Subject: Fixed-wing survey drone with vertical take-off

Hello,

We map quarries, farmland and building sites. Our pilots rarely have a runway, and a multicopter lands before the job is done. Please design an electric fixed-wing survey drone that takes off and lands vertically. We expect to build 100 a year.

It should carry 2 kg of payload and weigh 12 kg at take-off with it. At 80 km/h we want 90 minutes in the air at full payload, including two minutes of hover, with 15% of the charge left. It must also reach 90 km/h. The span may be up to 2.8 m. Taken apart for the van, no piece may be longer than 1.8 m, and one pilot must get it ready to fly without tools.

The usual payload is our three-lens camera: 1.15 kg, 20 W, fed directly from a 44 V battery. Its flange takes four M3 screws on 112 x 76 mm. The body is 100 x 90 mm and reaches 84 mm below the flange's top face. A lens block of 84 x 34 mm, centred 24 mm behind the body's centre, reaches 157 mm below it. Keep the lenses at least 60 mm above the ground on gravel or mown grass. The positioning receiver needs two antennas at least 400 mm apart.

It flies in dry weather up to 40 °C and stands in full sun. A remote command must stop every motor, and the pilot must be able to cut off the battery by hand.

Aim for a works cost of €9,000 without the camera, and no more than €80,000 in tools. Our shop mills, turns, routes and assembles. Regular suppliers cover castings, sheet metal, plastic moulding and forming, industrial printing, hand-laid composites, extrusions, springs, circuit boards and painting.

Regards,
Survey Operations

## Design

**Loads to design for**

1. **Weight.** The target is 12 kg. My estimate is 13.8 kg with the camera, and full payload adds 0.85 kg, so I size for 14.6 kg, or 143 N. For landing I assume 3 g.

**Hovering without spoiling the cruise**

2. **Four fixed lift rotors and one pusher.** Tilting rotors would save motors: a lift motor, propeller and controller weigh about 0.37 kg, so four are 1.5 kg of dead load in cruise. But tilting puts a moving joint and its drive in the path of each rotor's 60 N. A tail-sitter needs neither, but turns the camera sideways for every landing. I accept the dead load.

3. **Rotors.** The lift propellers are 508 mm across. At 160 rpm/V a motor gives 60/(2π x 160) = 0.060 N m/A, so 1.8 N m at 30 A, for a design thrust of 60 N. Four give 240 N, or 1.7 times 143 N. At full payload the balance point is estimated 30 mm behind the rotors' centre. Over their 836 mm spacing, the rear pair carries (418 + 30)/836 = 54%: 38.4 N each, needing 38.4/60 x 1.8 = 1.15 N m against 1.2 rated. That is too close, but a stronger motor can still drive directly.

4. **Rotors under the booms.** Their wake leaves downwards without striking the boom. The rear discs reach about 75 mm under the wing's trailing edge, which disturbs their inflow. It keeps the booms under 1 m, but the thrust it costs still has to be worked out for the stronger motors.

**Wing, speed and energy**

5. **Wing.** A span of 2.5 m gives about 0.58 m² including the part across the hull. With a lift coefficient of 1.2 it stalls at √(2 x 143/(1.225 x 0.58 x 1.2)) = 18.3 m/s, or 66 km/h. At 90 km/h it can pull only (90/66)² = 1.9 g, so 2 g is the cruise load case.

6. **Battery.** Two 22.2 V, 22 Ah packs in series hold 977 Wh and feed the camera directly. Of the usable 830 Wh, two minutes of hover take 80 Wh: 40 A at 12 kg, or 1.8 kW, grows to about 2.4 kW at full weight. At a lift-to-drag ratio of 12 and 63% drive efficiency, cruise takes 143 x 22.2/(12 x 0.63) = 420 W, plus 40 W for equipment. That leaves about 98 minutes.

7. **Pusher.** A 406 mm propeller of 254 mm pitch at 7,500 rpm has a pitch speed of 114 km/h, enough for 90. Cruise drag is 143/12 = 12 N; its mount is designed for 40 N.

**Wings that come off by hand**

8. **Two tubes and a sprung pin.** Bolted roots would need a tool. A 22 x 20 mm carbon tube takes bending. At 2 g each wing lifts 143 N about 0.45 m outside its root: 64 N m over 331 mm³ is 194 MPa. A 12 mm tube 125 mm behind it stops twist. If only the front rotor pulls, 60 N x 0.426 m = 26 N m becomes about 205 N at that tube. It floats fore and aft in the wing, so the tubes' pitch needn't be exact. A pin pressed from below frees the wing, and a floating root socket makes all electrical contacts.

9. **Booms.** Each hangs on four screws under a wing, on a 20 mm square carbon core with 1.2 mm walls. At the front bolt, 60 N x 447 mm over 534 mm³ gives 50 MPa. Milled seats clamp the motors to the core, so no glue joint carries thrust from motor to core.

**Tail, controls and standing on gravel**

10. **Flat V-tail with a ventral fin.** A conventional tail needs an upright fin and a third foot besides. Here the lower fin is both. The panels rise only 14.5°, so they serve pitch well but yaw weakly.

11. **Control surfaces.** At 90 km/h the air pressure is 383 Pa. On an aileron of 0.028 m², acting 18 mm behind the hinge, it asks 0.19 N m; the servo is rated at 0.5. Arm and horn are both 16 mm, so the surface follows 1:1.

12. **Legs.** At 3 g each front leg takes about 165 N. Its PA12 section alone would see about 15 MPa; a glass-fibre rod inside shares the load as its spring.

**A hull that the tool budget allows**

13. **Formed skins.** Hand-laid laminate would be lighter, but ten skins at two hours each cost 20 hours an aircraft. I choose vacuum-formed PC-ABS: 1.2 mm for the hull, and at its thinnest 0.9 mm for wings and 0.75 mm for tail. The hull parts on its centre plane with 1.5° draft. This serves the cost aim and causes much of the excess mass.

14. **Printed fittings.** There are 56 different nylon shapes. Even at €5,000 a mould they would need €280,000. Sintered PA12 needs no moulds and allows hollow surfaces and built-in sockets.

15. **Access.** The battery plug lies under a hatch held by magnets. To change packs the nose hatch comes off too. Flush screws would need a hex key there, so two knurled ones hold it, turned by hand; their 12 mm heads stand about 5 mm out in the airflow. They go in without thread-locker, so the pilot checks both before each flight. The avionics deck enters through the belly, with its sockets facing down. The camera hangs on four rubber isolators. The satellite antennas stand on the spine, 483 mm apart.

**Making**

- Skins: formed, routed, drilled where needed, painted white against the sun.
- Fittings, hatches, covers, control surfaces, boom shells: sintered PA12; visible ones filled and painted.
- Bulkheads, side plates, deck, tray, flat ribs, horns, pod plates, service panel: phenolic laminate, routed with round inside corners.
- Motor seats, controller trays, lock bodies: milled aluminium, with cutter radii in the pockets. Firewall, mast, knobs, pin nuts, clamp and steel lock pins: turned.
- Rails and nut plates: sawn bar. Lock tongues: laser-cut aluminium. Hinge wires: cut stock. Lock springs: coiled stainless wire.
- Bought: motors, propellers, controllers, servos, batteries, carbon tubes, avionics, connectors and fasteners. Circuit boards are assembled to our design.

**Wiring**

- A 150 A fuse links the two packs, which feed the power board through an anti-spark plug. Motor peaks total 4 x 30 + 32 = 152 A, for seconds only.
- Each wing branch carries 60 A through its root plug; another plug serves the boom.
- Two silicone hoses join the nose probe to the airspeed sensor.

**Assembly and service**

1. Bond fittings, bulkheads and side plates into the right hull half; close with the left.
2. Fit centre sleeve, root sockets, probe, legs and fin.
3. Fit cruise motor and its controller hatch, then deck, camera and belly hatch.
4. Build the tail on its carrier and screw it down.
5. Bond each wing round its frame, spar and ribs; add aileron, servo, lock and boom.
6. Slide in the joiners and wings, strap in the batteries, then screw on the nose hatch.
7. Fit the pusher propeller. The battery plug goes in last and comes out first.

**Check against the brief**

- Take-off mass 12 kg: missed; estimated 13.8 kg with the camera, 14.6 kg at full payload, and stronger lift motors add to both. Will you accept that? Hand-laid skins would add 20 hours an aircraft and still couldn't save 2.6 kg, since all ten formed skins together weigh less than that.
- Payload 2 kg: missed for now; lift is sufficient by calculation, but the rear motors have only 4% torque margin, to be tested. They keep it from falling on someone, so all four lift motors must be stronger, at some weight, yet draw no more than 30 A each, as two fill a root plug's 60 A; the continuous rating has to be worked out for gusts, 40 °C and the disturbed inflow.
- 90 minutes: 98 estimated with the present lift motors, without the transitions. At 80 A these use up the spare 75 Wh in about 75 seconds, so their length has to be worked out, then tested. 90 km/h: to be tested.
- Span 2.8 m: met, about 2.51 m.
- Longest piece 1.8 m: met, 1.62 m for the fuselage with probe and pusher.
- Ready without tools: met for wings, battery plug and change of packs; the nose hatch's two knurled screws are turned by hand.
- Camera fit and supply: met, with M3 screws on 112 x 76 mm and 44.4 V from the packs. Lenses at least 60 mm up: met at rest on hard ground, 67 mm. On grass or gravel the 10 mm foot pads, with about 55 N on each front one, may sink by more than the 7 mm to spare, so wider pads are needed. In a hard landing the legs and isolators give, so this height, the 2 mm round the lens block in the belly hatch and about as much under the camera's body are to be tested.
- Antennas at least 400 mm apart: met, 483 mm.
- Battery cut-off by hand: met with the propellers stopped, by pulling the plug under the magnet-held hatch. The front ones turn about 250 mm from the plug, so a safe reach in case the remote stop fails must still be found. Remote stop: wired to inhibit all five controllers, to be tested.
- 40 °C in sun: to be tested; motors are vented, not sealed.
- €9,000 and €80,000: not costed; formed skins and mould-free fittings serve both, but the sums must be done before release.
- 100 a year: the processes suit it; your shop's hours per aircraft aren't worked out yet.
- Other weak spots: the printed frame between joiner and spar, and the boom's printed middle between core and bolts, need load tests. The pusher's tips pass about 38 mm above the ground, so it must be stopped for landing. The autopilot must be set to block it near the ground, at take-off too, below a height to be set by test.

**Thin hover margin, low pusher**

The model that follows doesn't yet have the stronger lift motors or wider foot pads. They, the cost sums, a safe reach to the battery plug and the test that sets the pusher's blocking height hold up its release; the skins' tools wait for your answer on weight.

design.py (build123d, millimetres) builds the pieces and their assembly, and ends with product, the parts list, where each made piece names the folder of its shop programs. Its other words: bodies: what moves as one, the first standing still; joins: how the copies of a body hold; joints: a tree, each at 0 in the pose drawn; stops: copies that meet at the end of a range; loops: pins that close a linkage; springs: their two ends; cables: drawn only; order: each copy with the way it comes from, and how far; show: about six seconds of the product at work; carries: the load of its use; yearly: how many are made in a year; spec: the ratings, loads, sizes and flows of such a product; drives: what moves each axis; tools: tool points with their payload; balances: it walks, flies, swims or balances. Part 1 of 5:

FILE: design.py
"""Electric lift-plus-cruise VTOL survey aircraft with a V-tail. x runs aft from the nose, y to the right wing, z up from the ground."""
import math
from bisect import bisect
from functools import cache

from build123d import *


HULL_WALL, COVER_WALL, BOOM_WALL, FLAP_WALL, RIB, END_RIB = 1.2, 0.9, 0.9, 0.8, 1.2, 2
WING_WALL, TAIL_WALL = (0.9, 0.1), (0.75, 0.19)  # a skin at its thinnest, and the glue under it
GAP, LEDGE, BOND, GLUE, RIM = 0.4, 4, 0.1, 0.15, 0.09  # round a cover, under its edge, in a bonded seat, under a formed skin, between its rim and the plane that it parts on
DRAFT = math.tan(math.radians(1.5))  # of the hull's halves, which part on the centre plane
PLATE, THICK_PLATE, GROOVE = 2, 3, (0.8, 0.4)  # a seam's width and depth

# Fuselage: x, half width, belly, spine, fullness of the section
HULL = ((0, 9, 213, 231, 2), (15, 22, 202, 251, 2), (50, 45, 182, 281, 2.1), (110, 69, 156, 310, 2.2), (200, 92, 132, 338, 2.4), (320, 106, 120, 355, 2.5), (450, 108, 119, 357, 2.55),
        (600, 100, 125, 346, 2.65), (750, 85, 138, 321, 2.7), (900, 66, 158, 296, 2.7), (1000, 55, 170, 292, 2.7), (1100, 48, 181, 302, 2.7), (1200, 44, 190, 311, 2.8), (1280, 40, 198, 306, 2.6), (1355, 35, 205, 275, 2))
BULKHEADS = (380, 758, 1060)
TAIL_END, THRUST_Z, PROBE_Z, PROBE_LENGTH, PROBE_SOCKET = HULL[-1][0], 240, 222, 148, 24
BULKHEAD_INSETS, DOUBLER = (1.35, 1.5, 1.4), 2  # more where the hull tapers
# Both top hatches lie flush in one opening, so that the batteries lift straight out. In side view: x, z, corner radius
HATCH_SEAM, SEAM_SILL, WINDOW_CORNER = ((305, 272), (268, 376)), 280, 10.5
SEAM_WAY = Vector(HATCH_SEAM[1][0] - HATCH_SEAM[0][0], 0, HATCH_SEAM[1][1] - HATCH_SEAM[0][1]).normalized()
TOP_OPENING = ((28, 342, 0), (94, 254), (HATCH_SEAM[0][0] + (SEAM_SILL - HATCH_SEAM[0][1]) * SEAM_WAY.X / SEAM_WAY.Z, SEAM_SILL, 0), HATCH_SEAM[0], (403, 272), (403, 376, 0), (28, 376, 0))
OPENING_END, SILL, SILL_LAND = TOP_OPENING[4][0], (108, 412, 22), 6  # a sill rail's ends, and the y at which it stops on the crown; the ledge's land on the skin
HATCH_SCREW, HATCH_LUG_Y, HATCH_HEAD_Y = (296, 271), 94, 100  # the nose hatch's
HATCH_CATCHES, MAGNET = ((86, 0, 291.5), (391, 0, 351), (330, -92, 282), (330, 92, 282)), (10, 3)  # the last three hold the battery hatch
FINGER_NOTCH = (403, 292, 10)  # x, z, diameter, on the right side
HATCH_LAP = ((287, 301), (300, 301), (273, 376), (260, 376))  # the nose hatch's lip under the battery hatch
BELLY_HATCH, BELLY_SCREWS = ((424, 144), (424, 90), (743, 90), (743, 168)), tuple((x, y) for x in (438, 729) for y in (-32, 32))
CRUISE_HATCH, CRUISE_HATCH_SCREWS = ((874, 171), (874, 120), (1006, 120), (1006, 187)), tuple((x, y) for x in (888, 992) for y in (-18, 18))
HATCH_CORNER, HATCH_SLOT, LAP = 14.5, 2, HULL_WALL + 0.3  # both lower hatches lap the skin, and their rear screws stand in slots
FRONT_ANTENNA, MAST, REAR_ANTENNA = (416, 358), (557, 352), (899, 298)  # x, seat
MAST_HEIGHT, MAST_THREAD, PUCK_STUD, GLAND_STUD = 25, (12, 1.5), 12, 15
SEAT_DEPTH, LIGHTS, LIGHT_RISE = 6, (636, 664), 2
FRONT_SEAT, MAST_SEAT, LIGHT_SEAT, REAR_SEAT = 22, 36, 14, 24  # they stand through the hull's crown
SMA_PANEL, SMA_STUD, SMA_HOLE = 3, 12, 6.5  # an SMA jack keeps 5.54 of thread clear of its nut
VENT, CABIN_PORT, FLANK_HOLES, NOSE_HOLE = (955, 261, 34, 12), (882, 213), ((403, 173), (451, 167)), 61  # in side view; the vent with its length and height
SHOULDER_SEAM, SHOULDER_GROOVE = ((664, 322), (691, 311), (733, 283)), (1, 0.2)  # in side view; its radius and depth
PROBE_BARBS, STATIC_HOLES = 3.1, 84  # off the probe's axis; ahead of the nose
FAIRING, FAIRING_END, FAIRING_SINK = (18, 52, 30, 14), 734, 0.5  # how far the shoulder spreads ahead of, behind, above and below the wing's root; the end of its root section; its run-out under the hull's skin

# Inner frame and equipment
SIDE_Y, SIDE_LOW, SIDE_HIGH, SIDE_TABS, TAB = 61, 216, 300, (228, 262), 12
DECK, DECK_Z, DECK_SCREW_Y = (446, 721, -58, 58), 244, 54
DECK_RAIL, DECK_RAILS, RAIL_SCREW_PITCH = (26, 12, 6), (464, 584, 704), 16
TRAY_Z, TRAY_FRAMES, TRAY_SCREW_Y, STRAPS = 188, (196, 345), 50, (236, 305)
BATTERY_PAD, STRAP, PACK_STOP = (30, 150, 4), (20, 1.2), (66, 196, 222, 2.4)  # a stop's inner edge, underside, top and wall
BATTERY, BATTERY_X, VOLTS, FUSE = (195, 76, 65), 270, 44.4, (20, 56, 14)
INLET, INLET_Z, INLET_SCREWS = (30, 14, 22), 282, 38  # the batteries' anti-spark connector
POWER_BOARD, POWER_BOARD_X, POWER_HOLES, SPACER, BOARD = (64, 94), 480, (56, 86), 4, 1.6
POWER_PLUGS = {"battery": (-7, 0, 14), "left wing": (18, 32, 7.2), "right wing": (18, -32, 7.2), "cruise": (25, 0, 7.2), "regulator": (26, 17, 5), "camera": (26, -17, 5), "autopilot": (0, -42, 0)}  # x, y, pitch
AUTOPILOT, AUTOPILOT_X, AUTOPILOT_PORTS = (44, 90, 22), 544, (30, 12)  # between its two rows of sockets, and along a row
SIDE_UNIT_X, RECEIVER_Z, RADIO_Z, REGULATOR_Z = 414, 258, 276, 240
ISOLATORS, ISOLATOR, RAIL_Y, RAIL = (579, 713), 15, 38, (12, 5)
DECK_TOP, RAIL_Z = DECK_Z + PLATE, DECK_Z - ISOLATOR - RAIL[1]
CAMERA, CAMERA_X, CAMERA_LOW, CAMERA_SCREWS, CAMERA_SOCKET = (100, 90), 646, 140, 112, 194
LENS_POD, LENS_POD_X, LENS_POD_LOW = (84, 34), 670, 67  # hangs through the belly hatch
CRUISE_CONTROLLER, CRUISE_SEAT = (72, 38, 18), (940, 173)  # its size; x and z of its seat on the cruise hatch
GROMMET, MAIN_GROMMETS, REAR_GROMMETS = (11, 14, 16.5, 10), (56, 196), (14, 229)  # bore, hole, head, length; y and z in each bulkhead

# Undercarriage
LEG_ROOT, LEG_FOOT, PAD = (341, 72, 145), (288, 167, 3), 3
LEG = ((-186, 29, 11), (-130, 32, 12), (-70, 35, 14), (-30, 38, 17), (-20, 41, 19), (-10, 48, 24), (-2, 58, 32), (10, 66, 40))  # along the leg from its root, chord, thickness
LEG_TANG, LEG_ROD, LEG_SCREW_X = (40, 20, -14, 20), (8, 170), 12.5  # chord, thickness, from, to; a glass-fibre rod is the leg's spring
LEG_WINDOW = (341, 146, 48, 21.5, -8)  # in side view: x, z, length, height, slant
LEG_SOCKET, LEG_FRAME = (3, 4), (2.4, 12, 3)  # wall and floor; the cross frame's web, and its flange's width and thickness
FIN = ((3, 1362, 1394), (7, 1347, 1401), (16, 1334, 1405), (40, 1308, 1401), (90, 1256, 1386), (140, 1204, 1370), (184, 1158, 1356))  # z, leading edge, trailing edge
FIN_ROOT, FIN_PEGS, FIN_PEG, PEG_FLOAT = (212, 1129, 1348), (1195, 1251), (8, 9), 1  # where it runs into the hull
FIN_SEAM, FIN_HOLE = ((1299, 178), (1377, 33)), (1261, 135)  # in side view

# Wing: y, leading edge, trailing edge
WING_Z, WING = 278, ((116, 433, 745), (495, 475, 758), (1141, 546, 695))
WING_FOIL, TAIL_FOIL, EDGE, TIP_EDGE = (0.11, 0.025, 0.026), (0.1, 0, 0), 1, 6  # thickness, camber, incidence; the trailing edge, which swells into a tip's round end
WING_ROOT, WING_KINK, WING_END = (row[0] for row in WING)
WING_PARTING, SPIGOT, NOSE_BEAD = 0.0225, 12, 0.8  # fall of the plane between the skins; a tip's reach into them; room for glue in the leading edge
WINGLET = (108, 60, 34, 632, 704, 10, 22)  # bend radius, cant, straight end; leading edge, trailing edge and thickness at the tip; length of its round end
MAIN_JOINER, REAR_JOINER, JOINER_REACH = (525, 281.5, 22), (650, 279, 12), 488  # x, z, diameter; both pull out when the wings are off
JOINER_SLEEVE, JOINER_PLAY, JOINER_FLOAT = (24, 22.2), 0.25, 0.5  # the main joiner's bonded sleeves, which in the wings are braided to carry the booms' torque; the rear joiner's play, and its float fore and aft in a wing
JOINER_COLLARS, JOINER_WEB = ((WING_ROOT, 127), (193, 205), (335, 349), (390, JOINER_REACH + 2)), 3
JOINER_SEATS = ((*MAIN_JOINER[:2], JOINER_SLEEVE[0]), REAR_JOINER)
SPAR_FROM, SPAR_TO, SPAR = (570, 335, 280.5), (593, 946, 280.5), 18
SHEAR_RIB, BOOM_RIB = (342, 3), 5  # y and thickness of the rib that ties the spar's end to the joiner; thickness of the ribs over a boom
FRAME_RIBS, WING_RIBS = (199, 342, 397, 461), (570, 680, 760, 830, 900, 1020)
WING_COVERS = ((543, 656, 123, 196), (541, 641, 202, 336))
WING_COVER_SCREWS = (((549, 134), (549, 190), (634, 190), (634, 129)), ((547, 208), (547, 330), (635, 330), (635, 208)))
COVER_RIB = 5
STRIP, STRIP_JOINT, STRIP_STEP, STRIP_GAP = (688, 214), 420, 11, 1.2  # the trailing strip's inner front corner and cross seam; how far it stands out behind the wing's root; the gap round it
WELL, WELL_FLOOR, WELL_FITTINGS = (497, 151, 26, 58), 287, (134, 151, 168)  # left wing only
WELL_SCREWS, WELL_LEAD_WAY = ((-9.5, -8.5), (9.5, 8.5)), (144, 178)
STUB_ANTENNA, WING_STUD = (682, 186, 288), (676, 376, 4, 13)  # left wing only; right wing only, with its diameter and height
STUB_SEAT, JACK_WAY, STUD_LENGTH = 14, 11, 24
PLUG_X, PLUG_Z, PLUG, PLUG_PANEL = 563, 281, (36, 16), 5
PLUG_BACK, SOCKET_BACK, SOCKET_FLOAT = 12, 16, 0.5
POWER_PIN, GUIDE_PIN, COAX_PIN, SIGNAL_ROWS = (13, -3, 3.5), (13, 4, 3), (0, -3.5, 4), (1.5, 4)  # across, up, diameter
WIRING_BOARD, WIRING_AT, WIRING_HOLES = (40, 72), (606, 262, 274), 62
WIRING_PLUGS = {"supply": (0, -21, 12), "first controller": (-9, 18, 7.2), "second controller": (9, 18, 7.2), "root": (9, -9, 0), "first signal": (-11, 7, 0), "second signal": (0, 7, 0), "servo": (11, 7, 0)}
LOCK_AT, LOCK, LOCK_PIN_Y, LOCK_SCREWS = (600, 132, 268.8), (28, 14, 24), 8, 22
TONGUE, TONGUE_Z, LOCK_PIN, LOCK_NECK, LOCK_TRAVEL = (12, 3), 4.5, 5, 2.8, 3.6
LOCK_SHOULDER, LOCK_COLLAR, LOCK_CAP, LOCK_BORE, LOCK_SCREW_Z = 9, 1.2, 6, 6.8, 14
LOCK_BUTTON, LOCK_EYE, LOCK_DRAW, FINGER_HOLE = LOCK_TRAVEL + 0.6, 5.2, 0.1, 14
LOCK_COIL = (6, 0.5, 11)  # outside, wire, free length

# Tail, in the plane of a panel
TAIL_X, TAIL_Z, DIHEDRAL, TAIL_SETTING, TAIL = 1200, 306, 14.5, -4, ((0, 1101, 1300), (410, 1246, 1343))
TAIL_ROOT, TAIL_END_Y, TAIL_TIP = 42, TAIL[1][0], (150, 7, 52, 1306, 1397, 12, 32)
TAIL_SPAR, TAIL_TANG, TAIL_RIBS = (1240, 8, 6, 260), (1165, 14, 6.5, 20), (190, 252, 330)
TAIL_BLOCK = 22  # carries the spars' bending across the carrier
KEEL_Z, KEEL_SCREW, TAIL_PLUG_X = 291, (1160, 303), 1205
TAIL_NOTCH, NOTCH_CORNER = ((1078, KEEL_Z), (1312, KEEL_Z), (1312, 340), (1078, 340)), 5.5  # in side view; the tail's carrier fills it, flush with the hull
CROSS_SCREW, KEEL_TONGUE = (1251, 32, 228), (16, 8)

# Control surfaces: ends of the hinge line, where the surface starts and ends on it, its lugs, its horn
AILERON = dict(start=(697, WING_KINK, 277), end=(668, WING_END, 277), span=(10, 644), lugs=(50, 230, 420, 600), horn=145, wire=(40, 656), throw=20)
RUDDERVATOR = dict(start=(1258, TAIL_ROOT, 0), end=(1302, TAIL_END_Y, 0), span=(13, 365), lugs=(34, 185, 340), horn=62, wire=(1, 350), throw=25)
AILERON_SEAM, AILERON_JOINER = 377, (8.5, -0.9, 4, 360)  # a carbon tube joins the halves
RAIL_SEAM = 325  # between the two lengths of an aileron's hinge rail, under the skins
AILERON_DRAINS = (404, 460, 530, 582, 622)
WIRE, LUG, COVE, COVE_LIP, LIP, RAIL_WEB = 2, 6, 0.7, 2.3, 4, 1  # the cove's edge is blunt; the skins end a lip's length ahead of the hinge
LINK, ARM = 62, 16  # servo ahead of the hinge; servo arm and horn
SERVO, SERVO_LUGS = (-8, 22, -39, -4, -5, 5), ((-11.5, -14), (25.5, -14))
SERVO_COVER, SERVO_COVER_SCREWS = (-20, 34, -45, 10), ((-15, -39), (29, 4))

# Booms: x, half width, underside, top, fullness, height of the widest line
BOOM_Y, ROTOR_X = 429, (99, 935)
POD = ((24, 7, 216, 230, 2.4, 226), (30, 17, 216, 238, 2.8, 226), (45, 28, 216, 249, 3.4, 226), (70, 35, 216, 257, 4, 226), (99, 37, 216, 261, 4, 226), (135, 35, 217, 263, 4, 228),
       (170, 29, 224, 263, 3.6, 237), (210, 24, 231, 263, 3.3, 245), (260, 23, 233, 263, 3.2, 248), (328, 23, 233, 263, 3.2, 248))
POD_END, POD_FLOOR, BOOM_MIDDLE = POD[-1][0], 224, sum(ROTOR_X) / 2
BOOM = (POD[-1], (400, *POD[-1][1:]), (440, 25, 233, 265, 3.2, 250), (470, 29, 233, 272, 3.2, 254), (495, 29, 233, 272, 3.2, 254), (532, *POD[-1][1:]),
        (2 * BOOM_MIDDLE - POD_END, *POD[-1][1:]))  # it swells into the wing's leading edge
POD_PLATE = ((21, 0), (23, 9), (30, 20), (45, 30), (70, 36.5), (99, 38.5), (124, 37), (141, 31), (149, 19), (151, 10), (152, 0))
POD_SCREWS = ((43, 0), (143, -17), (143, 17))
CORE, CORE_Z, CORE_FROM = 20, 248, 137  # square carbon tube
SADDLE_Z, EAR, STUD_Y, WASHERS = 264, 5, 32, (1.6, 1)
STUDS = ((546, 6, 299.5), (634, 5, 297))  # x, thread, seat on the wing
KNOB, STUD_PIN = (14, 12), (10, 7.5, 4, 15)  # the front nut's diameter and height; the rear nut's flange, body, pin and height
DROP_X, LEAD_Y, BOOM_PLUG, BOOM_WAYS = 602, 16, (32, 10, 8), (-12, -7, -2, 2, 7, 12)
SINK, SINK_X, SINK_TOP, SINK_SCREWS = (96, 40, 27), 559, 232, (86, 30)
SINK_WALL, SINK_GROOVE, SINK_SLOT, SINK_FIN_PITCH, SINK_FIN_HEIGHT, SINK_EAR, SINK_BORE = 1.5, 3, 72, 4.5, 5, 6.5, 6
CONTROLLER = (37, 30, 14)

# Motors and propellers; a motor's base lies on z = 0 and its shaft points to -z
MOTOR_Z, SEAT_TOP, BOLT_CIRCLE, MOTOR_D, MOTOR_LENGTH, SHAFT = 246, 251, 32, 59, 47, 6
SEAT_CHANNEL = (32, 35, 73, 12, 235.5)  # end wall, start of the slot, end, half width, underside
SEAT_BORE, SEAT_SCREWS, NUT_PLATE, CORE_WALL = 14, (145, 165), (30, 12, 5), 1.2  # two screws clamp the core's floor between the seat and a nut plate
DRUM, DRUM_TOP, DRUM_VENTS, LIFT_FLANGE = (68, 25), -45, 12, (42, 11)  # a lift motor's drum hangs below its propeller, on a fixed shaft
RING_HUB, RING_SCREWS = (62, 44, 5), 53  # a lift propeller's hub lies on the drum, round that shaft
HUB, HUB_SCREWS, CLAMP = 9, 18, (30, 3)  # the pusher's
# Blades: radius, chord, angle, thickness, height
LIFT_BLADE = ((25, 22, 0, 0.2, 2.5), (35, 21, 5, 0.22, 2), (47, 33, 17, 0.17, -2), (64, 46, 22, 0.11, -5), (95, 45, 16, 0.09, -6), (135, 41, 12, 0.08, -6), (185, 32, 9, 0.08, -6), (230, 22, 7, 0.08, -6),
              (248, 17, 6.5, 0.08, -6), (254, 9, 6.5, 0.1, -6))
PUSHER_BLADE = tuple((*row, -HUB / 2) for row in ((8, 18, 0, 0.4), (22, 17, 14, 0.32), (42, 18, 34, 0.22), (70, 20, 29, 0.16), (105, 20, 21, 0.13), (145, 18, 16, 0.12), (175, 16, 13, 0.12), (194, 15, 12, 0.13)))
PUSHER_TIP = (7, 88, 26, 8)  # it is bent aft: radius, angle, straight length, chord at the end
PUSHER_POSE, REAR_POSE = 14, -13
FIREWALL, FIREWALL_SCREWS, FIREWALL_SCREW_X = (62, 14, 30, 4), (90, 240, 300), 1348  # spigot and its length, stand-off, face

X, Y, Z = Vector(1, 0, 0), Vector(0, 1, 0), Vector(0, 0, 1)
CUT, SIDES = Mode.SUBTRACT, (-1, 1)
ON_BASE, FROM_TOP = (Align.CENTER, Align.CENTER, Align.MIN), (Align.CENTER, Align.CENTER, Align.MAX)


# ---------------------------------------------------------------- plain tools

def slab(x0, x1, y0, y1, z0, z1):
    return Solid.make_box(abs(x1 - x0), abs(y1 - y0), abs(z1 - z0), Plane((min(x0, x1), min(y0, y1), min(z0, z1))))


def rod(at, way, d, start, end):
    """A cylinder on the line through at, from start to end along way."""
    way = Vector(way).normalized()
    return Solid.make_cylinder(d / 2, abs(end - start), Plane(Vector(at) + way * min(start, end), z_dir=way))


def lead_in(at, way, d, size=0.8):
    """The chamfer at a bore's mouth; way points into the bore."""
    return Solid.make_cone(d / 2 + size + 0.5, d / 2 - 0.5, size + 1, Plane(Vector(at) - Vector(way) * 0.5, z_dir=way))


def pad(x0, x1, y0, y1, z0, z1, radius, grow=0):
    """An upright prism with round corners."""
    with BuildPart() as prism:
        with BuildSketch(Plane.XY.offset(min(z0, z1))):
            with Locations(((x0 + x1) / 2, (y0 + y1) / 2)):
                RectangleRounded(x1 - x0 + 2 * grow, y1 - y0 + 2 * grow, max(radius + grow, 1))
        extrude(amount=abs(z1 - z0))
    return prism.part


def oval(plane, length, width, start, end):
    return Solid.extrude(Face(Wire([Edge.make_ellipse(length / 2, width / 2, plane.offset(start))])), plane.z_dir * (end - start))


def side_outline(corners, radius=0, grow=0):
    """A face in side view. A corner is x, z, and may give its own radius; radii over 5 grow with the outline."""
    with BuildSketch(Plane.XZ) as outline:
        with BuildLine():
            Polyline(*(c[:2] for c in corners), close=True)
        make_face()
        if grow:
            offset(amount=grow, kind=Kind.INTERSECTION)
        for x, z, *own in corners:
            if size := own[0] if own else radius:
                fillet(outline.vertices().sort_by_distance((x, z, 0))[0], max(size + grow * (size > 5), 1))
    return outline.sketch.face()


def side_prism(corners, y0, y1, radius=0, grow=0):
    """An outline in side view, drawn across the aircraft."""
    return Solid.extrude(Pos(0, min(y0, y1)) * side_outline(corners, radius, grow), Y * abs(y1 - y0))


def plan_prism(corners):
    """An outline seen from above, drawn through the whole aircraft."""
    return Solid.extrude(Face(Wire.make_polygon([(x, y, -50) for x, y in corners])), Z * 450)


def slot(plane, length, width, start, end):
    with BuildPart() as prism:
        with BuildSketch(plane.offset(start)):
            SlotOverall(length, width)
        extrude(amount=end - start)
    return prism.part


def side_seam(line, y0, y1):
    """A narrow strip along a line in side view."""
    return side_prism((*((x - GROOVE[0] / 3, z - GROOVE[0] / 3) for x, z in line), *((x + GROOVE[0] / 3, z + GROOVE[0] / 3) for x, z in line[::-1])), y0, y1)


def turned(*corners):
    """A body of revolution about z from its (radius, z) outline."""
    with BuildPart() as body:
        with BuildSketch(Plane.XZ):
            with BuildLine():
                Polyline(*corners, close=True)
            make_face()
        revolve(axis=Axis.Z)
    return body.part


def facing(at, way):
    return Location(Plane(at, z_dir=way))


def way_of(place, axis=Z):
    return (place * Pos(axis)).position - place.position


def on_side(side, place):
    """A place on the right side, or its mirror image on the left."""
    flip = lambda v: Vector(v.X, side * v.Y, v.Z)
    return Location(Plane(flip(place.position), flip(way_of(place, X)), flip(way_of(place))))


def mirrored(part):
    with BuildPart() as left:
        add(part)
        mirror(about=Plane.XZ, mode=Mode.REPLACE)
    return left.part


def corners_of(length, width):
    return [(a * length / 2, b * width / 2) for a in SIDES for b in SIDES]


# ---------------------------------------------------------------- lofted bodies

def row_at(rows, x):
    """The sizes at x, on curves that pass through the rows and never overshoot them."""
    run = lambda v: math.sqrt(v - rows[0][0] + 3)
    steps = [run(b[0]) - run(a[0]) for a, b in zip(rows, rows[1:])]
    rates = [[(v - u) / h for u, v in zip(a[1:], b[1:])] for a, b, h in zip(rows, rows[1:], steps)]
    slopes = [rates[0], *([2 * p * q / (p + q) if p * q > 0 else 0 for p, q in zip(a, b)] for a, b in zip(rates, rates[1:])), rates[-1]]
    k = min(max(bisect([r[0] for r in rows], x) - 1, 0), len(steps) - 1)
    h, t = steps[k], (run(x) - run(rows[k][0])) / steps[k]
    return [(1 + 2 * t) * (1 - t) ** 2 * a + t * (1 - t) ** 2 * h * p + t * t * (3 - 2 * t) * b + t * t * (t - 1) * h * q for a, b, p, q in zip(rows[k][1:], rows[k + 1][1:], slopes[k], slopes[k + 1])]


def sizes_at(rows, x, inset=0):
    """Half width, underside, top, fullness and widest line of the section at x, inset from its outside."""
    here, ahead = row_at(rows, x), row_at(rows, x + 1)
    half, low, high = (here[i] + way * inset * math.hypot(1, ahead[i] - here[i]) for i, way in enumerate((-1, 1, -1)))
    squarer = inset / (half + (high - low) / 2) * 2 * (1 - 2 ** (1 / here[3] - 0.5)) / math.log(2) * (rows is HULL)  # keeps a formed wall even round the corners
    return half, low, high, 1 / (1 / here[3] - squarer), here[4] if len(here) > 4 else (low + high) / 2


def girth(rows, x, inset=0, count=24):
    """Points round the section at x, from the right side over the top and back to the first."""
    (half, low, high, n, mid), points = sizes_at(rows, x, inset), []
    for k in range(count + 1):
        c, s = math.cos(2 * math.pi * k / count), math.sin(2 * math.pi * k / count)
        r = (abs(c) ** n + abs(s) ** n) ** (-1 / n)
        lean = DRAFT * half * r * abs(c) * (rows is HULL)
        points.append(Vector(x, half * r * c, mid + ((high - mid if s > 0 else mid - low) - lean) * r * s))
    return points


def section(rows, x, inset=0):
    points = girth(rows, x, inset)
    return Wire([Edge.make_spline(p, [Z * (p[1].Z - p[0].Z), Z * (p[-1].Z - p[-2].Z)], parameters=list(range(13)), scale=False) for p in (points[:13], points[12:])])


def stations(rows, x0, x1):
    """The sections crowd toward the nose."""
    a, b = (math.sqrt(x - rows[0][0] + 3) for x in (x0, x1))
    count = max(round((b - a) * (1.5 if rows is HULL and x1 > 200 else 2.5)), round((x1 - x0) / 18) * (x0 > 1000), 7)
    return [(a + (b - a) * k / count) ** 2 - 3 + rows[0][0] for k in range(count + 1)]


@cache
def body(rows, x0, x1, inset=0):
    """The fuselage or a pod from x0 to x1, inset from its outside."""
    return Solid.make_loft([section(rows, x, inset) for x in stations(rows, x0, x1)])


@cache
def flank(x0, x1, inset=0):
    """The right half of the fuselage; it runs on a little past the centre plane."""
    def half_section(x):
        points = girth(HULL, x, inset)
        below, above = (Vector(0, s, DRAFT) * points[19].Y for s in (1, -1))
        points = [points[18] - below / 2, *points[19:24], *points[:6], points[6] + above / 2]
        arc = Edge.make_spline(points, [below, above], parameters=[-0.5, *range(1, 12), 12.5], scale=False)
        return Wire([arc, Edge.make_line(points[-1], points[0])])

    run, back = lambda x: math.sqrt(x + 3) + x / 50, lambda u: (math.sqrt(625 + 50 * u + 3) - 25) ** 2 - 3
    count = round(2 * (run(x1) - run(x0)))
    return Solid.make_loft([half_section(back(run(x0) + (run(x1) - run(x0)) * k / count)) for k in range(count + 1)])


def hull_z(x, y, side):
    half, low, high, n, mid = sizes_at(HULL, x)
    return mid + side * (high - mid - DRAFT * abs(y)) * (1 - abs(y / half) ** n) ** (1 / n)


def hull_y(x, z, inset=0):
    (half, low, high, n, mid), y = sizes_at(HULL, x, inset), 0
    for _ in range(8):
        y = (y + 3 * half * max(1 - abs((z - mid) / (high - mid - DRAFT * y)) ** n, 0) ** (1 / n)) / 4
    return y


def foil_half(s, chord, shape):
    return 5 * shape[0] * chord * (0.2969 * math.sqrt(s) - 0.126 * s - 0.3516 * s ** 2 + 0.2843 * s ** 3 - 0.1036 * s ** 4) + (*shape, EDGE)[3] / 2 * s


def foil_mean(s, chord, shape):
    return chord * s * (4 * shape[1] * (1 - s) - shape[2])


def foil_point(v, chord, shape, inset=0):
    """Aft and up from the nose; v runs from -1 at the trailing edge below to 1 above."""
    at = lambda v: Vector(chord * v * v, foil_mean(v * v, chord, shape) + math.copysign(foil_half(v * v, chord, shape), v))
    way = (at(v + 0.02) - at(v - 0.02)).normalized()
    return at(v) + Vector(way.Y, -way.X) * inset


def foil_reach(chord, shape, inset):
    """The v at which the room inside ends."""
    low, high = 0.35, 1
    for _ in range(24 if inset else 0):
        middle = (low + high) / 2
        low, high = (middle, high) if foil_half(middle, chord, shape) > inset + 0.4 else (low, middle)
    return math.sqrt(high)


def foil(origin, up, lead, trail, shape, inset=0, relief=0):
    """A four-digit aerofoil through origin, with its thickness along up; with inset, the room inside it. Its nose is set back by relief."""
    reach = foil_reach(trail - lead, shape, inset)
    points = [Vector(origin) + X * (lead + p.X + relief * max(1 - (k / 3) ** 2, 0)) + up * p.Y for k in range(-10, 11) for p in [foil_point(reach * k / 10, trail - lead, shape, inset)]]
    return Wire([Edge.make_spline(points, parameters=list(range(21))), Edge.make_line(points[-1], points[0])])


def edges_at(plan, y):
    """Leading and trailing edge of a wing or tail at y."""
    k = min(max(bisect([r[0] for r in plan], y) - 1, 0), len(plan) - 2)
    f = (y - plan[k][0]) / (plan[k + 1][0] - plan[k][0])
    return [a + f * (b - a) for a, b in zip(plan[k][1:], plan[k + 1][1:])]


class Panel:
    """A tapered lifting surface along y, with its leading edge at height z, and an upturned tip with a round end."""

    def __init__(self, plan, shape, z, tip, root, wall, parting=0):
        self.plan, self.shape, self.z, self.tip, self.root, self.end, self.wall, self.inside = plan, shape, z, tip, root, plan[-1][0], wall[0], sum(wall)
        nose, tip_nose = (Vector(lead, y, z) for y, lead, _ in (plan[0], plan[-1]))
        aft = Vector(1, 0, -parting)
        self.parting = Location(Plane(nose, aft, aft.cross(tip_nose - nose)))

    def height(self, x, y, side=0):
        lead, trail = edges_at(self.plan, y)
        s, chord = (x - lead) / (trail - lead), trail - lead
        return self.z + foil_mean(s, chord, self.shape) + side * foil_half(s, chord, self.shape)

    def station(self, y, inset=0, relief=0):
        return foil((0, y, self.z), Z, *edges_at(self.plan, y), self.shape, inset, relief)

    def tip_station(self, run, inset=0):
        """The section that lies so far along the tip."""
        radius, cant, straight, tip_lead, tip_trail, tip_thick, dome = self.tip
        (y0, lead0, trail0), (y, lead, trail) = self.plan[-2:]
        bend = radius * math.radians(cant)
        whole, thick = bend + straight, self.shape[0] * (trail - lead)
        f, turn, beyond = run / whole, min(run, bend) / radius, max(run - bend, 0)
        sweep, taper = (lead - lead0) / (y - y0) * whole, (trail - trail0) / (y - y0) * whole
        lead, trail = lead + sweep * f + (tip_lead - lead - sweep) * f ** 2.4, trail + taper * f + (tip_trail - trail - taper) * f ** 2
        closing = lambda length: 1 - math.sqrt(1 - (0.97 * max(1 - (whole - run) / length, 0)) ** 2)
        corner, full = (trail - lead) / 2 * closing(dome), 1 - closing(tip_thick / 2)
        lead, trail, thick, edge = lead + corner, trail - corner, (thick + (tip_thick - thick) * f) * full, EDGE if inset else (EDGE + (TIP_EDGE - EDGE) * f ** 4) * full
        origin = (0, y + radius * math.sin(turn) + beyond * math.cos(turn), self.z + radius * (1 - math.cos(turn)) + beyond * math.sin(turn))
        return foil(origin, Vector(0, -math.sin(turn), math.cos(turn)), lead, trail, (thick / (trail - lead), *(v * (1 - f * f) for v in self.shape[1:]), edge), inset)

    @cache
    def skin(self, y0, y1, inset=0, relief=0):
        kinks = [row[0] for row in self.plan[1:-1] if y0 < row[0] < y1]
        return Solid.make_loft([self.station(y, inset, relief) for y in (y0, *kinks, y1)], ruled=True)

    def lining(self, y0, y1, more=0):
        """The room that ribs and fittings are bonded in; it clears the bead of glue in the leading edge."""
        return self.skin(y0, y1, self.inside + more, NOSE_BEAD)

    def tip_skin(self, inset=0):
        """The room inside ends short of the round end."""
        radius, cant, straight, *_, dome = self.tip
        plain = radius * math.radians(cant) + straight - dome
        count = round(plain / 12)
        runs = [plain * k / count for k in range(count + 1)] + [plain + dome * math.sin(k * math.pi / 14) for k in range(1, 8) if not inset]
        return Solid.make_loft([self.tip_station(run, inset * 1.15) for run in runs])

    def tip_piece(self, aft, collars=(), holes=()):
        """The hollow tip, with a spigot that lies between the skins as far back as aft."""
        x = (edges_at(self.plan, self.end)[0] + aft) / 2
        with BuildPart() as room:
            add(self.tip_skin(FLAP_WALL))
            cut_each([slab(0, 1500, self.end - 1, self.end + END_RIB, -50, 400)], collars)
        with BuildPart() as tip:
            add(self.tip_skin())
            add(room.part, mode=CUT)
            add(self.lining(self.end - SPIGOT, self.end + 1) & slab(0, aft, 0, 1200, -50, 400))
            cut_each([oval(Plane((x, self.end, self.height(x, self.end)), X, Y), 1.7 * (aft - x), 1.15 * (self.height(x, self.end, 1) - self.height(x, self.end)), -SPIGOT - 1, END_RIB + 1)], holes)
        return tip.part

    def flat(self, x, y, side):
        """A point of the upper (1) or lower (-1) skin, seen square to the plane on which the two are bonded."""
        return (self.parting.inverse() * Pos(x, y, self.height(x, y, side))).position

    def window(self, side, x0, x1, y0, y1, radius, grow=0, place=Location()):
        """An opening's outline in that plane."""
        middle = (place * Pos((x0 + x1) / 2, (y0 + y1) / 2)).position
        with BuildSketch() as outline:
            with Locations(tuple(self.flat(middle.X, middle.Y, side))[:2]):
                RectangleRounded(x1 - x0 + 2 * grow, y1 - y0 + 2 * grow, radius + grow, place.orientation.Z)
        return outline.sketch.face()

    def form(self, inset=0):
        """What the skins' tools are hollowed to; with inset, the room inside the skins."""
        return self.parting.inverse() * self.skin(self.root - 20 - inset, self.end + 20 + inset, inset)

    @cache
    def sheet(self, side, edge):
        """A skin, trimmed to its rear edge."""
        corners = [tuple(self.flat(x, y, side))[:2] for x, y in edge]
        root, end = corners[0][1] + BOND, corners[-1][1] - BOND
        with BuildPart() as sheet:
            add(plan_prism([(-10, root), (corners[0][0], root), *corners[1:-1], (corners[-1][0], end), (-10, end)]) & slab(-20, 400, -20, 1200, side * RIM, side * 40))
            add(self.form(), mode=Mode.INTERSECT)
            add(self.form(self.wall), mode=CUT)
        return sheet.part

    def pierced(self, side, edge, windows, holes):
        """The skin with its windows, and its holes (x, y, diameter)."""
        with BuildPart() as sheet:
            add(self.sheet(side, edge))
            cut_each([Solid.extrude(window, Z * side * 40) for window in windows] + [rod(self.flat(x, y, side), Z, d, -6, 6) for x, y, d in holes])
        return sheet.part

    def plate_rib(self, y, aft, spar):
        """A flat rib whose outer face lies at y: x aft, y up. It ends at aft; spar is the x, z and diameter of the tube that passes it, or None."""
        lead, trail = edges_at(self.plan, y)
        reach = math.sqrt((aft - lead) / (trail - lead))
        points = [Vector(lead + NOSE_BEAD * max(1 - (k / 6) ** 2, 0), self.z) + foil_point(reach * math.copysign((abs(k) / 16) ** 1.3, k), trail - lead, self.shape, self.wall + GLUE) for k in range(-16, 17)]
        marks = [(lead, 16), *([(spar[0], spar[2])] if spar else []), (aft, 0)]
        with BuildPart() as rib:
            with BuildSketch():
                with BuildLine():
                    for k in range(0, 32, 2):
                        ThreePointArc(*points[k:k + 3])
                    Line(points[-1], points[0])
                make_face()
                if spar:
                    with Locations(spar[:2]):
                        Circle(spar[2] / 2 + 2 * BOND, mode=CUT)
                for (a, before), (b, after) in zip(marks, marks[1:]):
                    a, b = a + before / 2 + 6, b - after / 2 - 6
                    high = 2 * min(self.height(x, y, 1) - self.height(x, y) for x in (a + 4, b - 4)) - 8
                    if high > 6.5 and b - a > high + 2:
                        ends = [Vector(x, self.height(x, y)) for x in (a + high / 2, b - high / 2)]
                        SlotCenterPoint((ends[0] + ends[1]) / 2, ends[1], math.floor(high), mode=CUT)
            extrude(amount=PLATE)
        return rib.part

    def rib(self, y, thick, posts, aft):
        """A rib's plate, with oval windows between the posts (x, width) that pass through it."""
        lead = edges_at(self.plan, y)[0]
        marks = [(lead, 10), *sorted(posts), (aft, 10)]
        spans = [(a + w / 2 + 2, b - v / 2 - 2) for (a, w), (b, v) in zip(marks, marks[1:])]
        with BuildPart() as plate:
            add(slab(lead - 30, lead + 340, y - thick / 2, y + thick / 2, self.z - 30, self.z + 30))
            for a, b in spans:
                x = (a + b) / 2
                high = 1.25 * (self.height(x, y, 1) - self.height(x, y))
                if b - a > 9:
                    add(oval(Plane((x, y, self.height(x, y)), X, Y), b - a, min(high, b - a - 1), -thick, thick), mode=CUT)
        return plate.part


wing, tail = Panel(WING, WING_FOIL, WING_Z, WINGLET, WING_ROOT, WING_WALL, WING_PARTING), Panel(TAIL, TAIL_FOIL, 0, TAIL_TIP, TAIL_ROOT, TAIL_WALL)
TAIL_PITCH = Pos(TAIL_X, 0, TAIL_Z) * Rot(0, TAIL_SETTING, 0) * Pos(-TAIL_X, 0, 0)
TAIL_PLACE = TAIL_PITCH * Rot(DIHEDRAL, 0, 0)


class Cover:
    """A flush cover on a ledge. skin(inset) is the body that it lies in and outline(grow) its edge; each screw is the place where the cover's boss meets its post, with z outward.
    The last screws, as many as slotted says, stand in slots along x."""

    def __init__(self, skin, wall, outline, screws=(), fixing="tapping", slotted=0):
        self.skin, self.wall, self.outline, self.screws, self.slotted = skin, wall, outline, screws, slotted
        self.boss, self.clear, self.head, self.pilot, self.deep = {"tapping": (7, 2.4, 4.6, 1.7, 6), "insert": (11, 3.4, 6.2, 4, 7.5), "magnet": (MAGNET[0] + 3, 0, 0, MAGNET[0] + BOND, MAGNET[1])}[fixing]
        self.heads = [s * Pos(0, 0, 1.5) for s in screws]

    def round(self, d, start, end):
        return [rod(s.position, way_of(s), d, start, end) for s in self.screws]

    def screw_ways(self, d, start, end):
        plain = len(self.screws) - self.slotted
        return self.round(d, start, end)[:plain] + [slot(Plane(s.position, X, way_of(s)), d + HATCH_SLOT, d, start, end) for s in self.screws[plain:]]

    def frame(self):
        """What the frame under the skin gains: the ledge and the posts."""
        return [self.outline(3.5) - self.skin(self.wall + 1.3), *self.round(self.boss + 3.4, -self.deep - 1, 20)]

    def opening(self):
        """What it loses."""
        window = self.outline(-LEDGE).cut(*self.round(self.boss + 3, -40, 40)) if self.screws else self.outline(-LEDGE)
        return [[window], self.round(self.boss + 0.6, 0, 20) + self.round(self.pilot, -self.deep, 1)]

    def lid(self, lugs=(), holes=()):
        with BuildPart() as room:
            add(self.skin(self.wall))
            add([*self.round(self.boss, 0, 20), *lugs], mode=CUT)
        with BuildPart() as lid:
            add(self.outline(-GAP).fuse(*lugs) if lugs else self.outline(-GAP))
            add(self.skin(0), mode=Mode.INTERSECT)
            add(room.part, mode=CUT)
            add([*(self.screw_ways(self.clear, -1, 2) + self.screw_ways(self.head, 1.5, 20) if self.head else self.round(self.pilot, -1, self.deep)), *holes], mode=CUT)
        return lid.part


def cut_each(*groups):
    for tools in groups:
        if tools:
            add(list(tools), mode=CUT)


# ---------------------------------------------------------------- fuselage

front_skin = lambda inset: body(HULL, 30, 420, inset)
beside_seam = lambda way, grow: Location(Plane((HATCH_SEAM[0][0], 0, HATCH_SEAM[0][1]), Y, Y.cross(SEAM_WAY))) * slab(-150, 150, -300, 300, -way * grow, way * 350)
top_opening = lambda grow: side_prism(TOP_OPENING, -130, 130, WINDOW_CORNER if grow <= 0 else 4, grow)
nose_hatch, battery_hatch = (Cover(front_skin, HULL_WALL, lambda grow, way=way: top_opening(grow) & beside_seam(way, grow), [Pos(at)], "magnet") for way, at in zip(SIDES, HATCH_CATCHES))
belly_screws = lambda points: [facing((x, y, hull_z(x, y, -1) + 5), -Z) for x, y in points]
length_of = lambda corners: (min(c[0] for c in corners) - 14, max(c[0] for c in corners) + 14)
belly_hatch, cruise_hatch = (Cover(lambda inset, c=corners: body(HULL, *length_of(c), inset - LAP), HULL_WALL, lambda grow, c=corners: side_prism(c, -130, 130, HATCH_CORNER, grow), belly_screws(screws), "insert", 2)
                             for corners, screws in ((BELLY_HATCH, BELLY_SCREWS), (CRUISE_HATCH, CRUISE_HATCH_SCREWS)))
LEG_PLACE = Location(Plane(LEG_ROOT, X - (LEG_WAY := (Vector(LEG_ROOT) - Vector(LEG_FOOT)).normalized()) * LEG_WAY.X, LEG_WAY))
LEG_TOP, LEG_SCREW_SEAT = LEG_TANG[3], LEG_TANG[3] + LEG_SOCKET[1]
FIREWALL_WAYS = [Vector(0, math.cos(math.radians(a)), math.sin(math.radians(a))) for a in FIREWALL_SCREWS]
FIREWALL_HEAD = 34


def arc_outline(x, inset):
    """The section at x as twenty-four arcs, flat: y across, z up. Under the top hatches it clears their ledge."""
    upper, lower = girth(HULL, x, inset + (RIB + 0.3) * (x < OPENING_END), 48), girth(HULL, x, inset, 48)
    points = [(p.Y, p.Z) for p in (lower[0], (upper[1] + lower[1]) / 2, *upper[2:23], (upper[23] + lower[23]) / 2, *lower[24:])]
    with BuildSketch() as outline:
        with BuildLine():
            for k in range(0, 48, 2):
                ThreePointArc(*points[k:k + 3])
        make_face()
    return outline.sketch


def across(x, inset, start, end):
    return Solid.extrude(Plane.YZ.offset(x + start) * arc_outline(x, inset).face(), X * (end - start))


def ring_frame(x, thick, width):
    return slab(x - thick / 2, x + thick / 2, -130, 130, 100, 380) - across(x, width, -thick, thick)


lining = lambda x0, x1, more=0: body(HULL, x0, x1, HULL_WALL + GLUE + more)
antenna_hole = lambda x, z: rod((x, 0, z), Z, SMA_HOLE, -10, 1) + rod((x, 0, z), Z, 16, -10, -SMA_PANEL)
leg_tang = lambda grow, top=LEG_TOP: oval(Plane.XY, LEG_TANG[0] + 2 * grow, LEG_TANG[1] + 2 * grow, LEG_TANG[2], top)
both_sides = lambda tools: [t for tool in tools for t in (tool, tool.mirror(Plane.XZ))]


def pack_stops(way):
    """Gusseted walls at the front (-1) or rear (1) corners of the batteries."""
    (y, low, high, wall), x = PACK_STOP, BATTERY_X + way * (BATTERY[0] / 2 + 1)
    gusset = Face(Wire.make_polygon([(x, y, low), (x + way * wall, y, low), (x + way * (34 if way < 0 else 9), 110, low), (x, 110, low)]))
    return both_sides([slab(x, x + way * wall, y, 110, low, high), *(Pos(0, 0, z) * Solid.extrude(gusset, Z * END_RIB) for z in (0, high - low - END_RIB))])


@cache
def fairing(inset=0):
    """The shoulder: it leaves the wing's root section along the span, and runs out along the hull."""
    (_, lead, trail), (ahead, behind, above, below) = WING[0], FAIRING
    chord, top, columns = trail - lead, WING_ROOT + 3 + inset, []
    on_root = lambda turn, inset: foil_point(math.sqrt((FAIRING_END - 1.7 * inset - lead) / chord) * math.sin(turn / 2), chord, WING_FOIL, inset)
    for k in range(-24, 25):
        turn = k * math.pi / 24
        c, s, p, wall = math.cos(turn), math.sin(turn), on_root(turn, inset), on_root(turn, 0) - on_root(turn, inset)
        root = Vector(lead + p.X, top, WING_Z + p.Y)
        spread = Vector(wall.X - c * ((ahead + behind) / 2 + c * (ahead - behind) / 2), 0, min(wall.Y, 0) + s * ((above + below) / 2 + s * (above - below) / 2))
        on_hull = lambda f: hull_y(root.X + f * spread.X, root.Z + f * spread.Z, inset) - FAIRING_SINK
        corner = min(on_hull(1) + (on_hull(0.98) - on_hull(1)) / 0.02, top - 8 - 2 * inset)
        columns.append([root + spread * t * t + Y * (2 * t * (1 - t) * (corner - top) + t * t * (on_hull(1) - top)) for t in (j / 8 for j in range(9))])
    ring = lambda points: Edge.make_spline([*points], parameters=list(range(len(points))))
    rings, floor = [ring(points) for points in zip(*columns)], ring([Vector(c[0].X, 30, c[0].Z) for c in columns])
    walls = [Shell.make_loft([Wire([r]) for r in rings]).face(), Face.make_surface_from_curves(rings[-1], floor)]
    walls += [Face.make_surface_from_curves(a, b.reversed()) for wall in walls for a, b in [wall.edges().sort_by(SortBy.LENGTH)[:2]]]
    return Solid(Shell([*walls, *(Face(Wire([r, Edge.make_line(r @ 1, r @ 0)])) for r in (rings[0], floor))]))


@cache
def hull_form(inset=0):
    """The right half as its tool shapes it, before it is trimmed; with inset, the room inside."""
    with BuildPart() as form:
        add(flank(-2 - inset / 4, TAIL_END + 12 + inset, inset))
        add(fairing(inset))
        if not inset:
            line = Edge.make_spline([(x, 0, z) for x, z in SHOULDER_SEAM])
            hits = [max(form.part.find_intersection_points(Axis(line @ (k / 12), Y)), key=lambda hit: hit[0].Y) for k in range(13)]
            path = Edge.make_spline([point + normal * (SHOULDER_GROOVE[0] - SHOULDER_GROOVE[1]) for point, normal in hits])
            add(Solid.sweep(Face(Wire.make_circle(SHOULDER_GROOVE[0], Plane(path @ 0, z_dir=path % 0))), path), mode=CUT)
    return form.part


def hull_windows():
    """What the router takes out, in side view: the hatches' windows, the tail's notch, the vent and the way of the leg's tang."""
    x, z, length, high, slant = LEG_WINDOW
    leg_way = Pos(x, 0, z) * Rot(0, slant, 0) * side_outline([(a, b) for a, b in ((-length / 2, -high / 2), (length / 2, -high / 2), (length / 2, high / 2), (-length / 2, high / 2))], high / 2 - 0.5)
    return {"top window": side_outline(TOP_OPENING, WINDOW_CORNER), "belly window": side_outline(BELLY_HATCH, HATCH_CORNER, -LEDGE), "cruise window": side_outline(CRUISE_HATCH, HATCH_CORNER, -LEDGE),
            "tail notch": side_outline(TAIL_NOTCH, NOTCH_CORNER, 0.3), "vent": vent_outline(BOND), "leg way": leg_way}


def vent_outline(grow):
    x, z, length, high = VENT
    return side_outline([(x + a, z + b) for a, b in ((-length / 2, -high / 2), (length / 2, -high / 2), (length / 2, high / 2), (-length / 2, high / 2))], high / 2 - 0.5, grow)


crown = lambda x, side=1: Vector(x, 0, hull_z(x, 0, side))
on_flank = lambda x, z: Vector(x, hull_y(x, z), z)
SPINE_SEATS = ((*FRONT_ANTENNA, FRONT_SEAT), (*MAST, MAST_SEAT), *((x, crown(x).Z + LIGHT_RISE, LIGHT_SEAT) for x in LIGHTS), (*REAR_ANTENNA, REAR_SEAT))


def hull_holes(side):
    """What is drilled in a half, drawn as the right one: a point on the skin, the way out, the diameter."""
    return [*((crown(x), Z, d + 2 * BOND) for x, _, d in SPINE_SEATS), (crown(NOSE_HOLE), Z, 3), (Z * PROBE_Z, -X, 12.5), *((crown(x, -1), -Z, FIN_PEG[0] + PEG_FLOAT) for x in FIN_PEGS),
            *((on_flank(*at), Y, d) for at, d in ((HATCH_SCREW, 6.6), (CABIN_PORT, 6), *((at, 3) for at in FLANK_HOLES))),
            *((Vector(FIREWALL_SCREW_X, 0, THRUST_Z) + way * (FIREWALL_HEAD + 2), way, 6.2) for way in FIREWALL_WAYS if way.Y > -0.1), *([(on_flank(*CROSS_SCREW[::2]), Y, 14)] * (side < 0))]


@cache
def hull_half():
    with BuildPart() as half:
        add(hull_form())
        add(slab(BOND, TAIL_END - BOND, RIM, WING_ROOT - GAP, 100, 380), mode=Mode.INTERSECT)  # the wing bears on the root rib, not on the skin
        cut_each([hull_form(HULL_WALL)], [Solid.extrude(Pos(0, -1) * window, Y * 130) for window in hull_windows().values()])
    return half.part

def make_right_hull():
    with BuildPart() as half:
        add(hull_half())
        add([rod(at, way, d, -10, 10) for at, way, d in hull_holes(1)], mode=CUT)
    return half.part


def make_left_hull():
    with BuildPart() as half:
        add(hull_half())
        add([rod(at, way, d, -10, 10) for at, way, d in hull_holes(-1)], mode=CUT)
        mirror(about=Plane.XZ, mode=Mode.REPLACE)
    return half.part


# The hull's fittings: each is bonded to both halves, or to one, and those on the centre plane strap the seam.

def fitting(x0, x1, blocks):
    """What of the blocks lies inside the hull between x0 and x1."""
    with BuildPart() as piece:
        for block in blocks:
            add(block)
        add(lining(x0, x1), mode=Mode.INTERSECT)
    return piece.part


def strap(x0, x1, half, z0, z1, thick=DOUBLER):
    """A band along the inside of the skin."""
    return slab(x0, x1, -half, half, z0, z1) - lining(x0 - 5, x1 + 5, thick)


def ledge(x0, x1, y0=-130, y1=130):
    """The band that the top hatches lie on."""
    with BuildPart() as band:
        add(top_opening(SILL_LAND) & slab(x0, x1, y0, y1, 200, 365))
        cut_each([top_opening(-LEDGE)], [lining(x0 - 5, x1 + 5, RIB)], [top_opening(0) - lining(x0 - 5, x1 + 5, GLUE)])
    return band.part


def catch(at, x0, x1):
    """A magnet's seat, and the arm that reaches it."""
    return [rod(at, Z, MAGNET[0] + 6, -MAGNET[1] - 1.5, 0), slab(x0, x1, -5, 5, at[2] - MAGNET[1] - 1, at[2] - 0.5)]


magnet_hole = lambda at: rod(at, Z, MAGNET[0] + BOND, -MAGNET[1], 1)
spine_seat = lambda x, z, d: rod((x, 0, z), Z, d, -SEAT_DEPTH, 0)


def make_nose_block():
    """Holds the probe, and the nose hatch's magnet and front ledge."""
    at = HATCH_CATCHES[0]
    with BuildPart() as block:
        add(fitting(0, SILL[0] + 16, [slab(-1, 6, -40, 40, 190, 270), rod((0, 0, PROBE_Z), X, 18, 1, PROBE_SOCKET), slab(2, PROBE_SOCKET, -1.5, 1.5, 180, 270),
                                    slab(5, at[0] - 10, -7, 7, PROBE_Z + 8, 320) - lining(1, at[0], 2 * DOUBLER), *catch(at, at[0] - 18, at[0]), ledge(50, SILL[0] - GAP)]))
        add([rod((0, 0, PROBE_Z), X, 12 + 2 * BOND, -1, PROBE_SOCKET + 1), rod(crown(NOSE_HOLE), Z, 3, -10, 3), magnet_hole(at)], mode=CUT)
    return block.part


def cradle(x, wall):
    """A cross frame under the battery tray, with the posts of its screws."""
    return [slab(x - wall / 2, x + wall / 2, -130, 130, 100, TRAY_Z) - oval(Plane((x, 0, 163), Y, X), 76, 34, -2, 2), *(rod((x, s * TRAY_SCREW_Y, TRAY_Z), Z, 8, -11, 0) for s in SIDES)]


tray_holes = lambda x: [rod((x, s * TRAY_SCREW_Y, TRAY_Z), Z, 4, -9, 1) for s in SIDES]


def make_front_cradle():
    x, front = TRAY_FRAMES[0], BATTERY_X - BATTERY[0] / 2 - 8
    with BuildPart() as frame:
        add(fitting(130, x + 12, [*cradle(x, END_RIB), *pack_stops(-1), strap(front, x + 4, 130, TRAY_Z - 14, PACK_STOP[1] + 5, RIB), strap(x - 6, x + 6, 130, 100, TRAY_Z - 8, RIB)]))
        add(tray_holes(x), mode=CUT)
    return frame.part


def make_rear_cradle():
    """It also ties the legs' sockets together."""
    x, (web, flange, thick), legs, end = TRAY_FRAMES[1], LEG_FRAME, [on_side(s, LEG_PLACE) for s in SIDES], BULKHEADS[0] - THICK_PLATE / 2 - BOND
    doublers = strap(308, end, 130, 100, 178) - slab(300, end + 1, -44, 44, 90, 190)
    with BuildPart() as frame:
        add(fitting(300, end + 5, [*cradle(x, web), slab(x - flange / 2, x + flange / 2, -130, 130, TRAY_Z - thick, TRAY_Z), *pack_stops(1), doublers,
                                   strap(end - 14, end - 0.5, 130, 174, PACK_STOP[1] + 5, RIB), *(leg * leg_tang(LEG_SOCKET[0], LEG_SCREW_SEAT) for leg in legs)]))
        add([*tray_holes(x), *(leg * tool for leg in legs for tool in (leg_tang(BOND), rod((LEG_SCREW_X, 0, LEG_TOP), Z, 5.5, -1, 10)))], mode=CUT)
    return frame.part


@cache
def make_right_sill_rail():
    """The ledge along the top hatches' sill and up their rear edge; it takes the nose hatch's screw and a magnet of the battery hatch."""
    (x, z), (magnet_x, y, seat) = HATCH_SCREW, HATCH_CATCHES[3]
    with BuildPart() as rail:
        add(fitting(SILL[0] - 3, SILL[1] + 3, [ledge(*SILL), rod((x, 0, z), Y, 15, HATCH_LUG_Y, 130), slab(magnet_x - 7, magnet_x + 7, y - 7, 130, seat - 5, seat), slab(x, magnet_x + 5, HATCH_LUG_Y + 3, 130, z - 4, seat - 3)]))
        add([rod((x, 0, z), Y, 3.4, 90, 130), rod((x, 0, z), Y, 6.6, HATCH_HEAD_Y, 130), magnet_hole(HATCH_CATCHES[3])], mode=CUT)
    return rail.part


def make_left_sill_rail():
    return mirrored(make_right_sill_rail())


def make_front_antenna_seat():
    """It also holds the battery hatch's top magnet and rear ledge."""
    x, at = FRONT_ANTENNA[0], HATCH_CATCHES[1]
    with BuildPart() as seat:
        add(fitting(at[0] - 12, x + 30, [strap(OPENING_END, x + 24, 20, 330, 380), *catch(at, at[0], at[0] + 13), slab(at[0] + 8.5, at[0] + 13, -4, 4, at[2] - 2, 380), ledge(at[0], x, GAP - SILL[2], SILL[2] - GAP)]))
        add(spine_seat(*SPINE_SEATS[0]))
        add([antenna_hole(*FRONT_ANTENNA), magnet_hole(at)], mode=CUT)
    return seat.part


def make_mast_seat():
    """With the seats of both status lights."""
    x0, x1 = MAST[0] - 26, LIGHTS[1] + 14
    with BuildPart() as seat:
        add(fitting(x0 - 3, x1 + 3, [strap(x0, x1, 21, 310, 380, 1.5)]))
        add([spine_seat(*place) for place in SPINE_SEATS[1:4]])
        add([rod((x, 0, 0), Z, d, 320, 370) for x, d in ((MAST[0], 12.4), *((x, 8 + 2 * BOND) for x in LIGHTS))], mode=CUT)
    return seat.part


def make_rear_antenna_seat():
    x = REAR_ANTENNA[0]
    with BuildPart() as seat:
        add(fitting(x - 34, x + 34, [strap(x - 30, x + 30, 20, 270, 330)]))
        add(spine_seat(*SPINE_SEATS[4]))
        add(antenna_hole(*REAR_ANTENNA), mode=CUT)
    return seat.part


def hatch_bar(cover, corners, way):
    """Lies across the front (-1) or rear (1) ledge of a lower hatch, and holds two inserts."""
    edge, screws = corners[1 if way < 0 else 2][0], cover.screws[:2] if way < 0 else cover.screws[2:]
    (x, _, z), half = screws[0].position, abs(screws[0].position.Y)
    x0, x1 = sorted((edge + way * 5, edge - way * (LEDGE - 0.5)))
    blocks = [strap(x0, x1, half + 8, 100, z + 20, 1.5 * DOUBLER), *(tool for s in SIDES for tool in (rod((x, s * half, z), Z, 9, 0, cover.deep + 1), slab(edge + way * 2, x, s * half - 3, s * half + 3, min(z, hull_z(edge, half, -1)) + 0.2, z + cover.deep)))]
    with BuildPart() as bar:
        add(fitting(min(x0, x) - 8, max(x1, x) + 8, blocks))
        add([rod((x, s * half, z), Z, d, -10, top) for s in SIDES for d, top in ((cover.pilot, cover.deep), (cover.boss + HATCH_SLOT, 0))], mode=CUT)
    return bar.part


def make_front_belly_bar():
    return hatch_bar(belly_hatch, BELLY_HATCH, -1)


def make_rear_belly_bar():
    return hatch_bar(belly_hatch, BELLY_HATCH, 1)


def make_front_cruise_bar():
    return hatch_bar(cruise_hatch, CRUISE_HATCH, -1)


def make_rear_cruise_bar():
    return hatch_bar(cruise_hatch, CRUISE_HATCH, 1)


def plug_pocket(way, play):
    """The seat of a root plug or socket in its rib: a window, a recess for its flange, and room for the socket's snap arms."""
    steps = ((0, -1, PLUG_BACK), (2, -1, 2), (1.5, PLUG_PANEL, PLUG_BACK))
    return [slab(PLUG_X - PLUG[0] / 2 - g - play, PLUG_X + PLUG[0] / 2 + g + play, WING_ROOT + way * a, WING_ROOT + way * b, PLUG_Z - PLUG[1] / 2 - g - play, PLUG_Z + PLUG[1] / 2 + g + play) for g, a, b in steps[:2 + (way < 0)]]


tongue_slot = lambda y0, y1, play: slab(LOCK_AT[0] - TONGUE[0] / 2 - play, LOCK_AT[0] + TONGUE[0] / 2 + play, y0, y1, LOCK_AT[2] + TONGUE_Z - play, LOCK_AT[2] + TONGUE_Z + TONGUE[1] + play)


@cache
def make_right_root_rib():
    """Closes the shoulder, and carries the joiners, the root socket and the lock's tongue."""
    block = lambda x, half, thick: slab(x - half, x + half, WING_ROOT - thick, WING_ROOT, 240, 320)
    with BuildPart() as rib:
        add([slab(400, FAIRING_END - 7, WING_ROOT - END_RIB, WING_ROOT, 240, 320), *(block(x, d / 2 + 7, 9) for x, z, d in JOINER_SEATS), block(PLUG_X, 23, PLUG_PANEL), block(LOCK_AT[0], 16, 6)])
        add(fairing(HULL_WALL + GLUE), mode=Mode.INTERSECT)
        add(rod((REAR_JOINER[0], 0, REAR_JOINER[1]), Y, REAR_JOINER[2] + 3, SIDE_Y + PLATE + 1, WING_ROOT - 1))
        add([rod((x, 0, z), Y, d + play, 0, 130) for (x, z, d), play in zip(JOINER_SEATS, (2 * BOND, JOINER_PLAY))], mode=CUT)
        add([lead_in((REAR_JOINER[0], y, REAR_JOINER[1]), Y * way, REAR_JOINER[2] + JOINER_PLAY, 0.5) for y, way in ((WING_ROOT, -1), (SIDE_Y + PLATE + 1, 1))], mode=CUT)
        add([*plug_pocket(-1, SOCKET_FLOAT), tongue_slot(WING_ROOT - 7, WING_ROOT + 1, BOND)], mode=CUT)
    return rib.part


def make_left_root_rib():
    return mirrored(make_right_root_rib())


fin_station = lambda z, lead, trail, inset=0, thick=0.09: foil((0, 0, z), Y, lead, trail, (thick, 0, 0), inset)
fin_pegs = lambda grow: [rod(crown(x, -1), Z, FIN_PEG[0] + 2 * grow, -5, FIN_PEG[1] + grow) for x in FIN_PEGS]
rear_peg_slot = lambda: slot(Plane(crown(FIN_PEGS[1], -1)), FIN_PEG[0] + 2 * BOND + PEG_FLOAT, FIN_PEG[0] + 2 * BOND, -5, FIN_PEG[1] + BOND)
keel_tongue = lambda grow: pad(CROSS_SCREW[0] - KEEL_TONGUE[0] / 2, CROSS_SCREW[0] + KEEL_TONGUE[0] / 2, -KEEL_TONGUE[1] / 2, KEEL_TONGUE[1] / 2, CROSS_SCREW[2] - 8 - grow, KEEL_Z + 1, 2, grow)
tail_plug_pocket = lambda: slab(TAIL_PLUG_X - 11 - BOND, TAIL_PLUG_X + 11 + BOND, -5 - BOND, 5 + BOND, KEEL_Z - 20, KEEL_Z + 9)
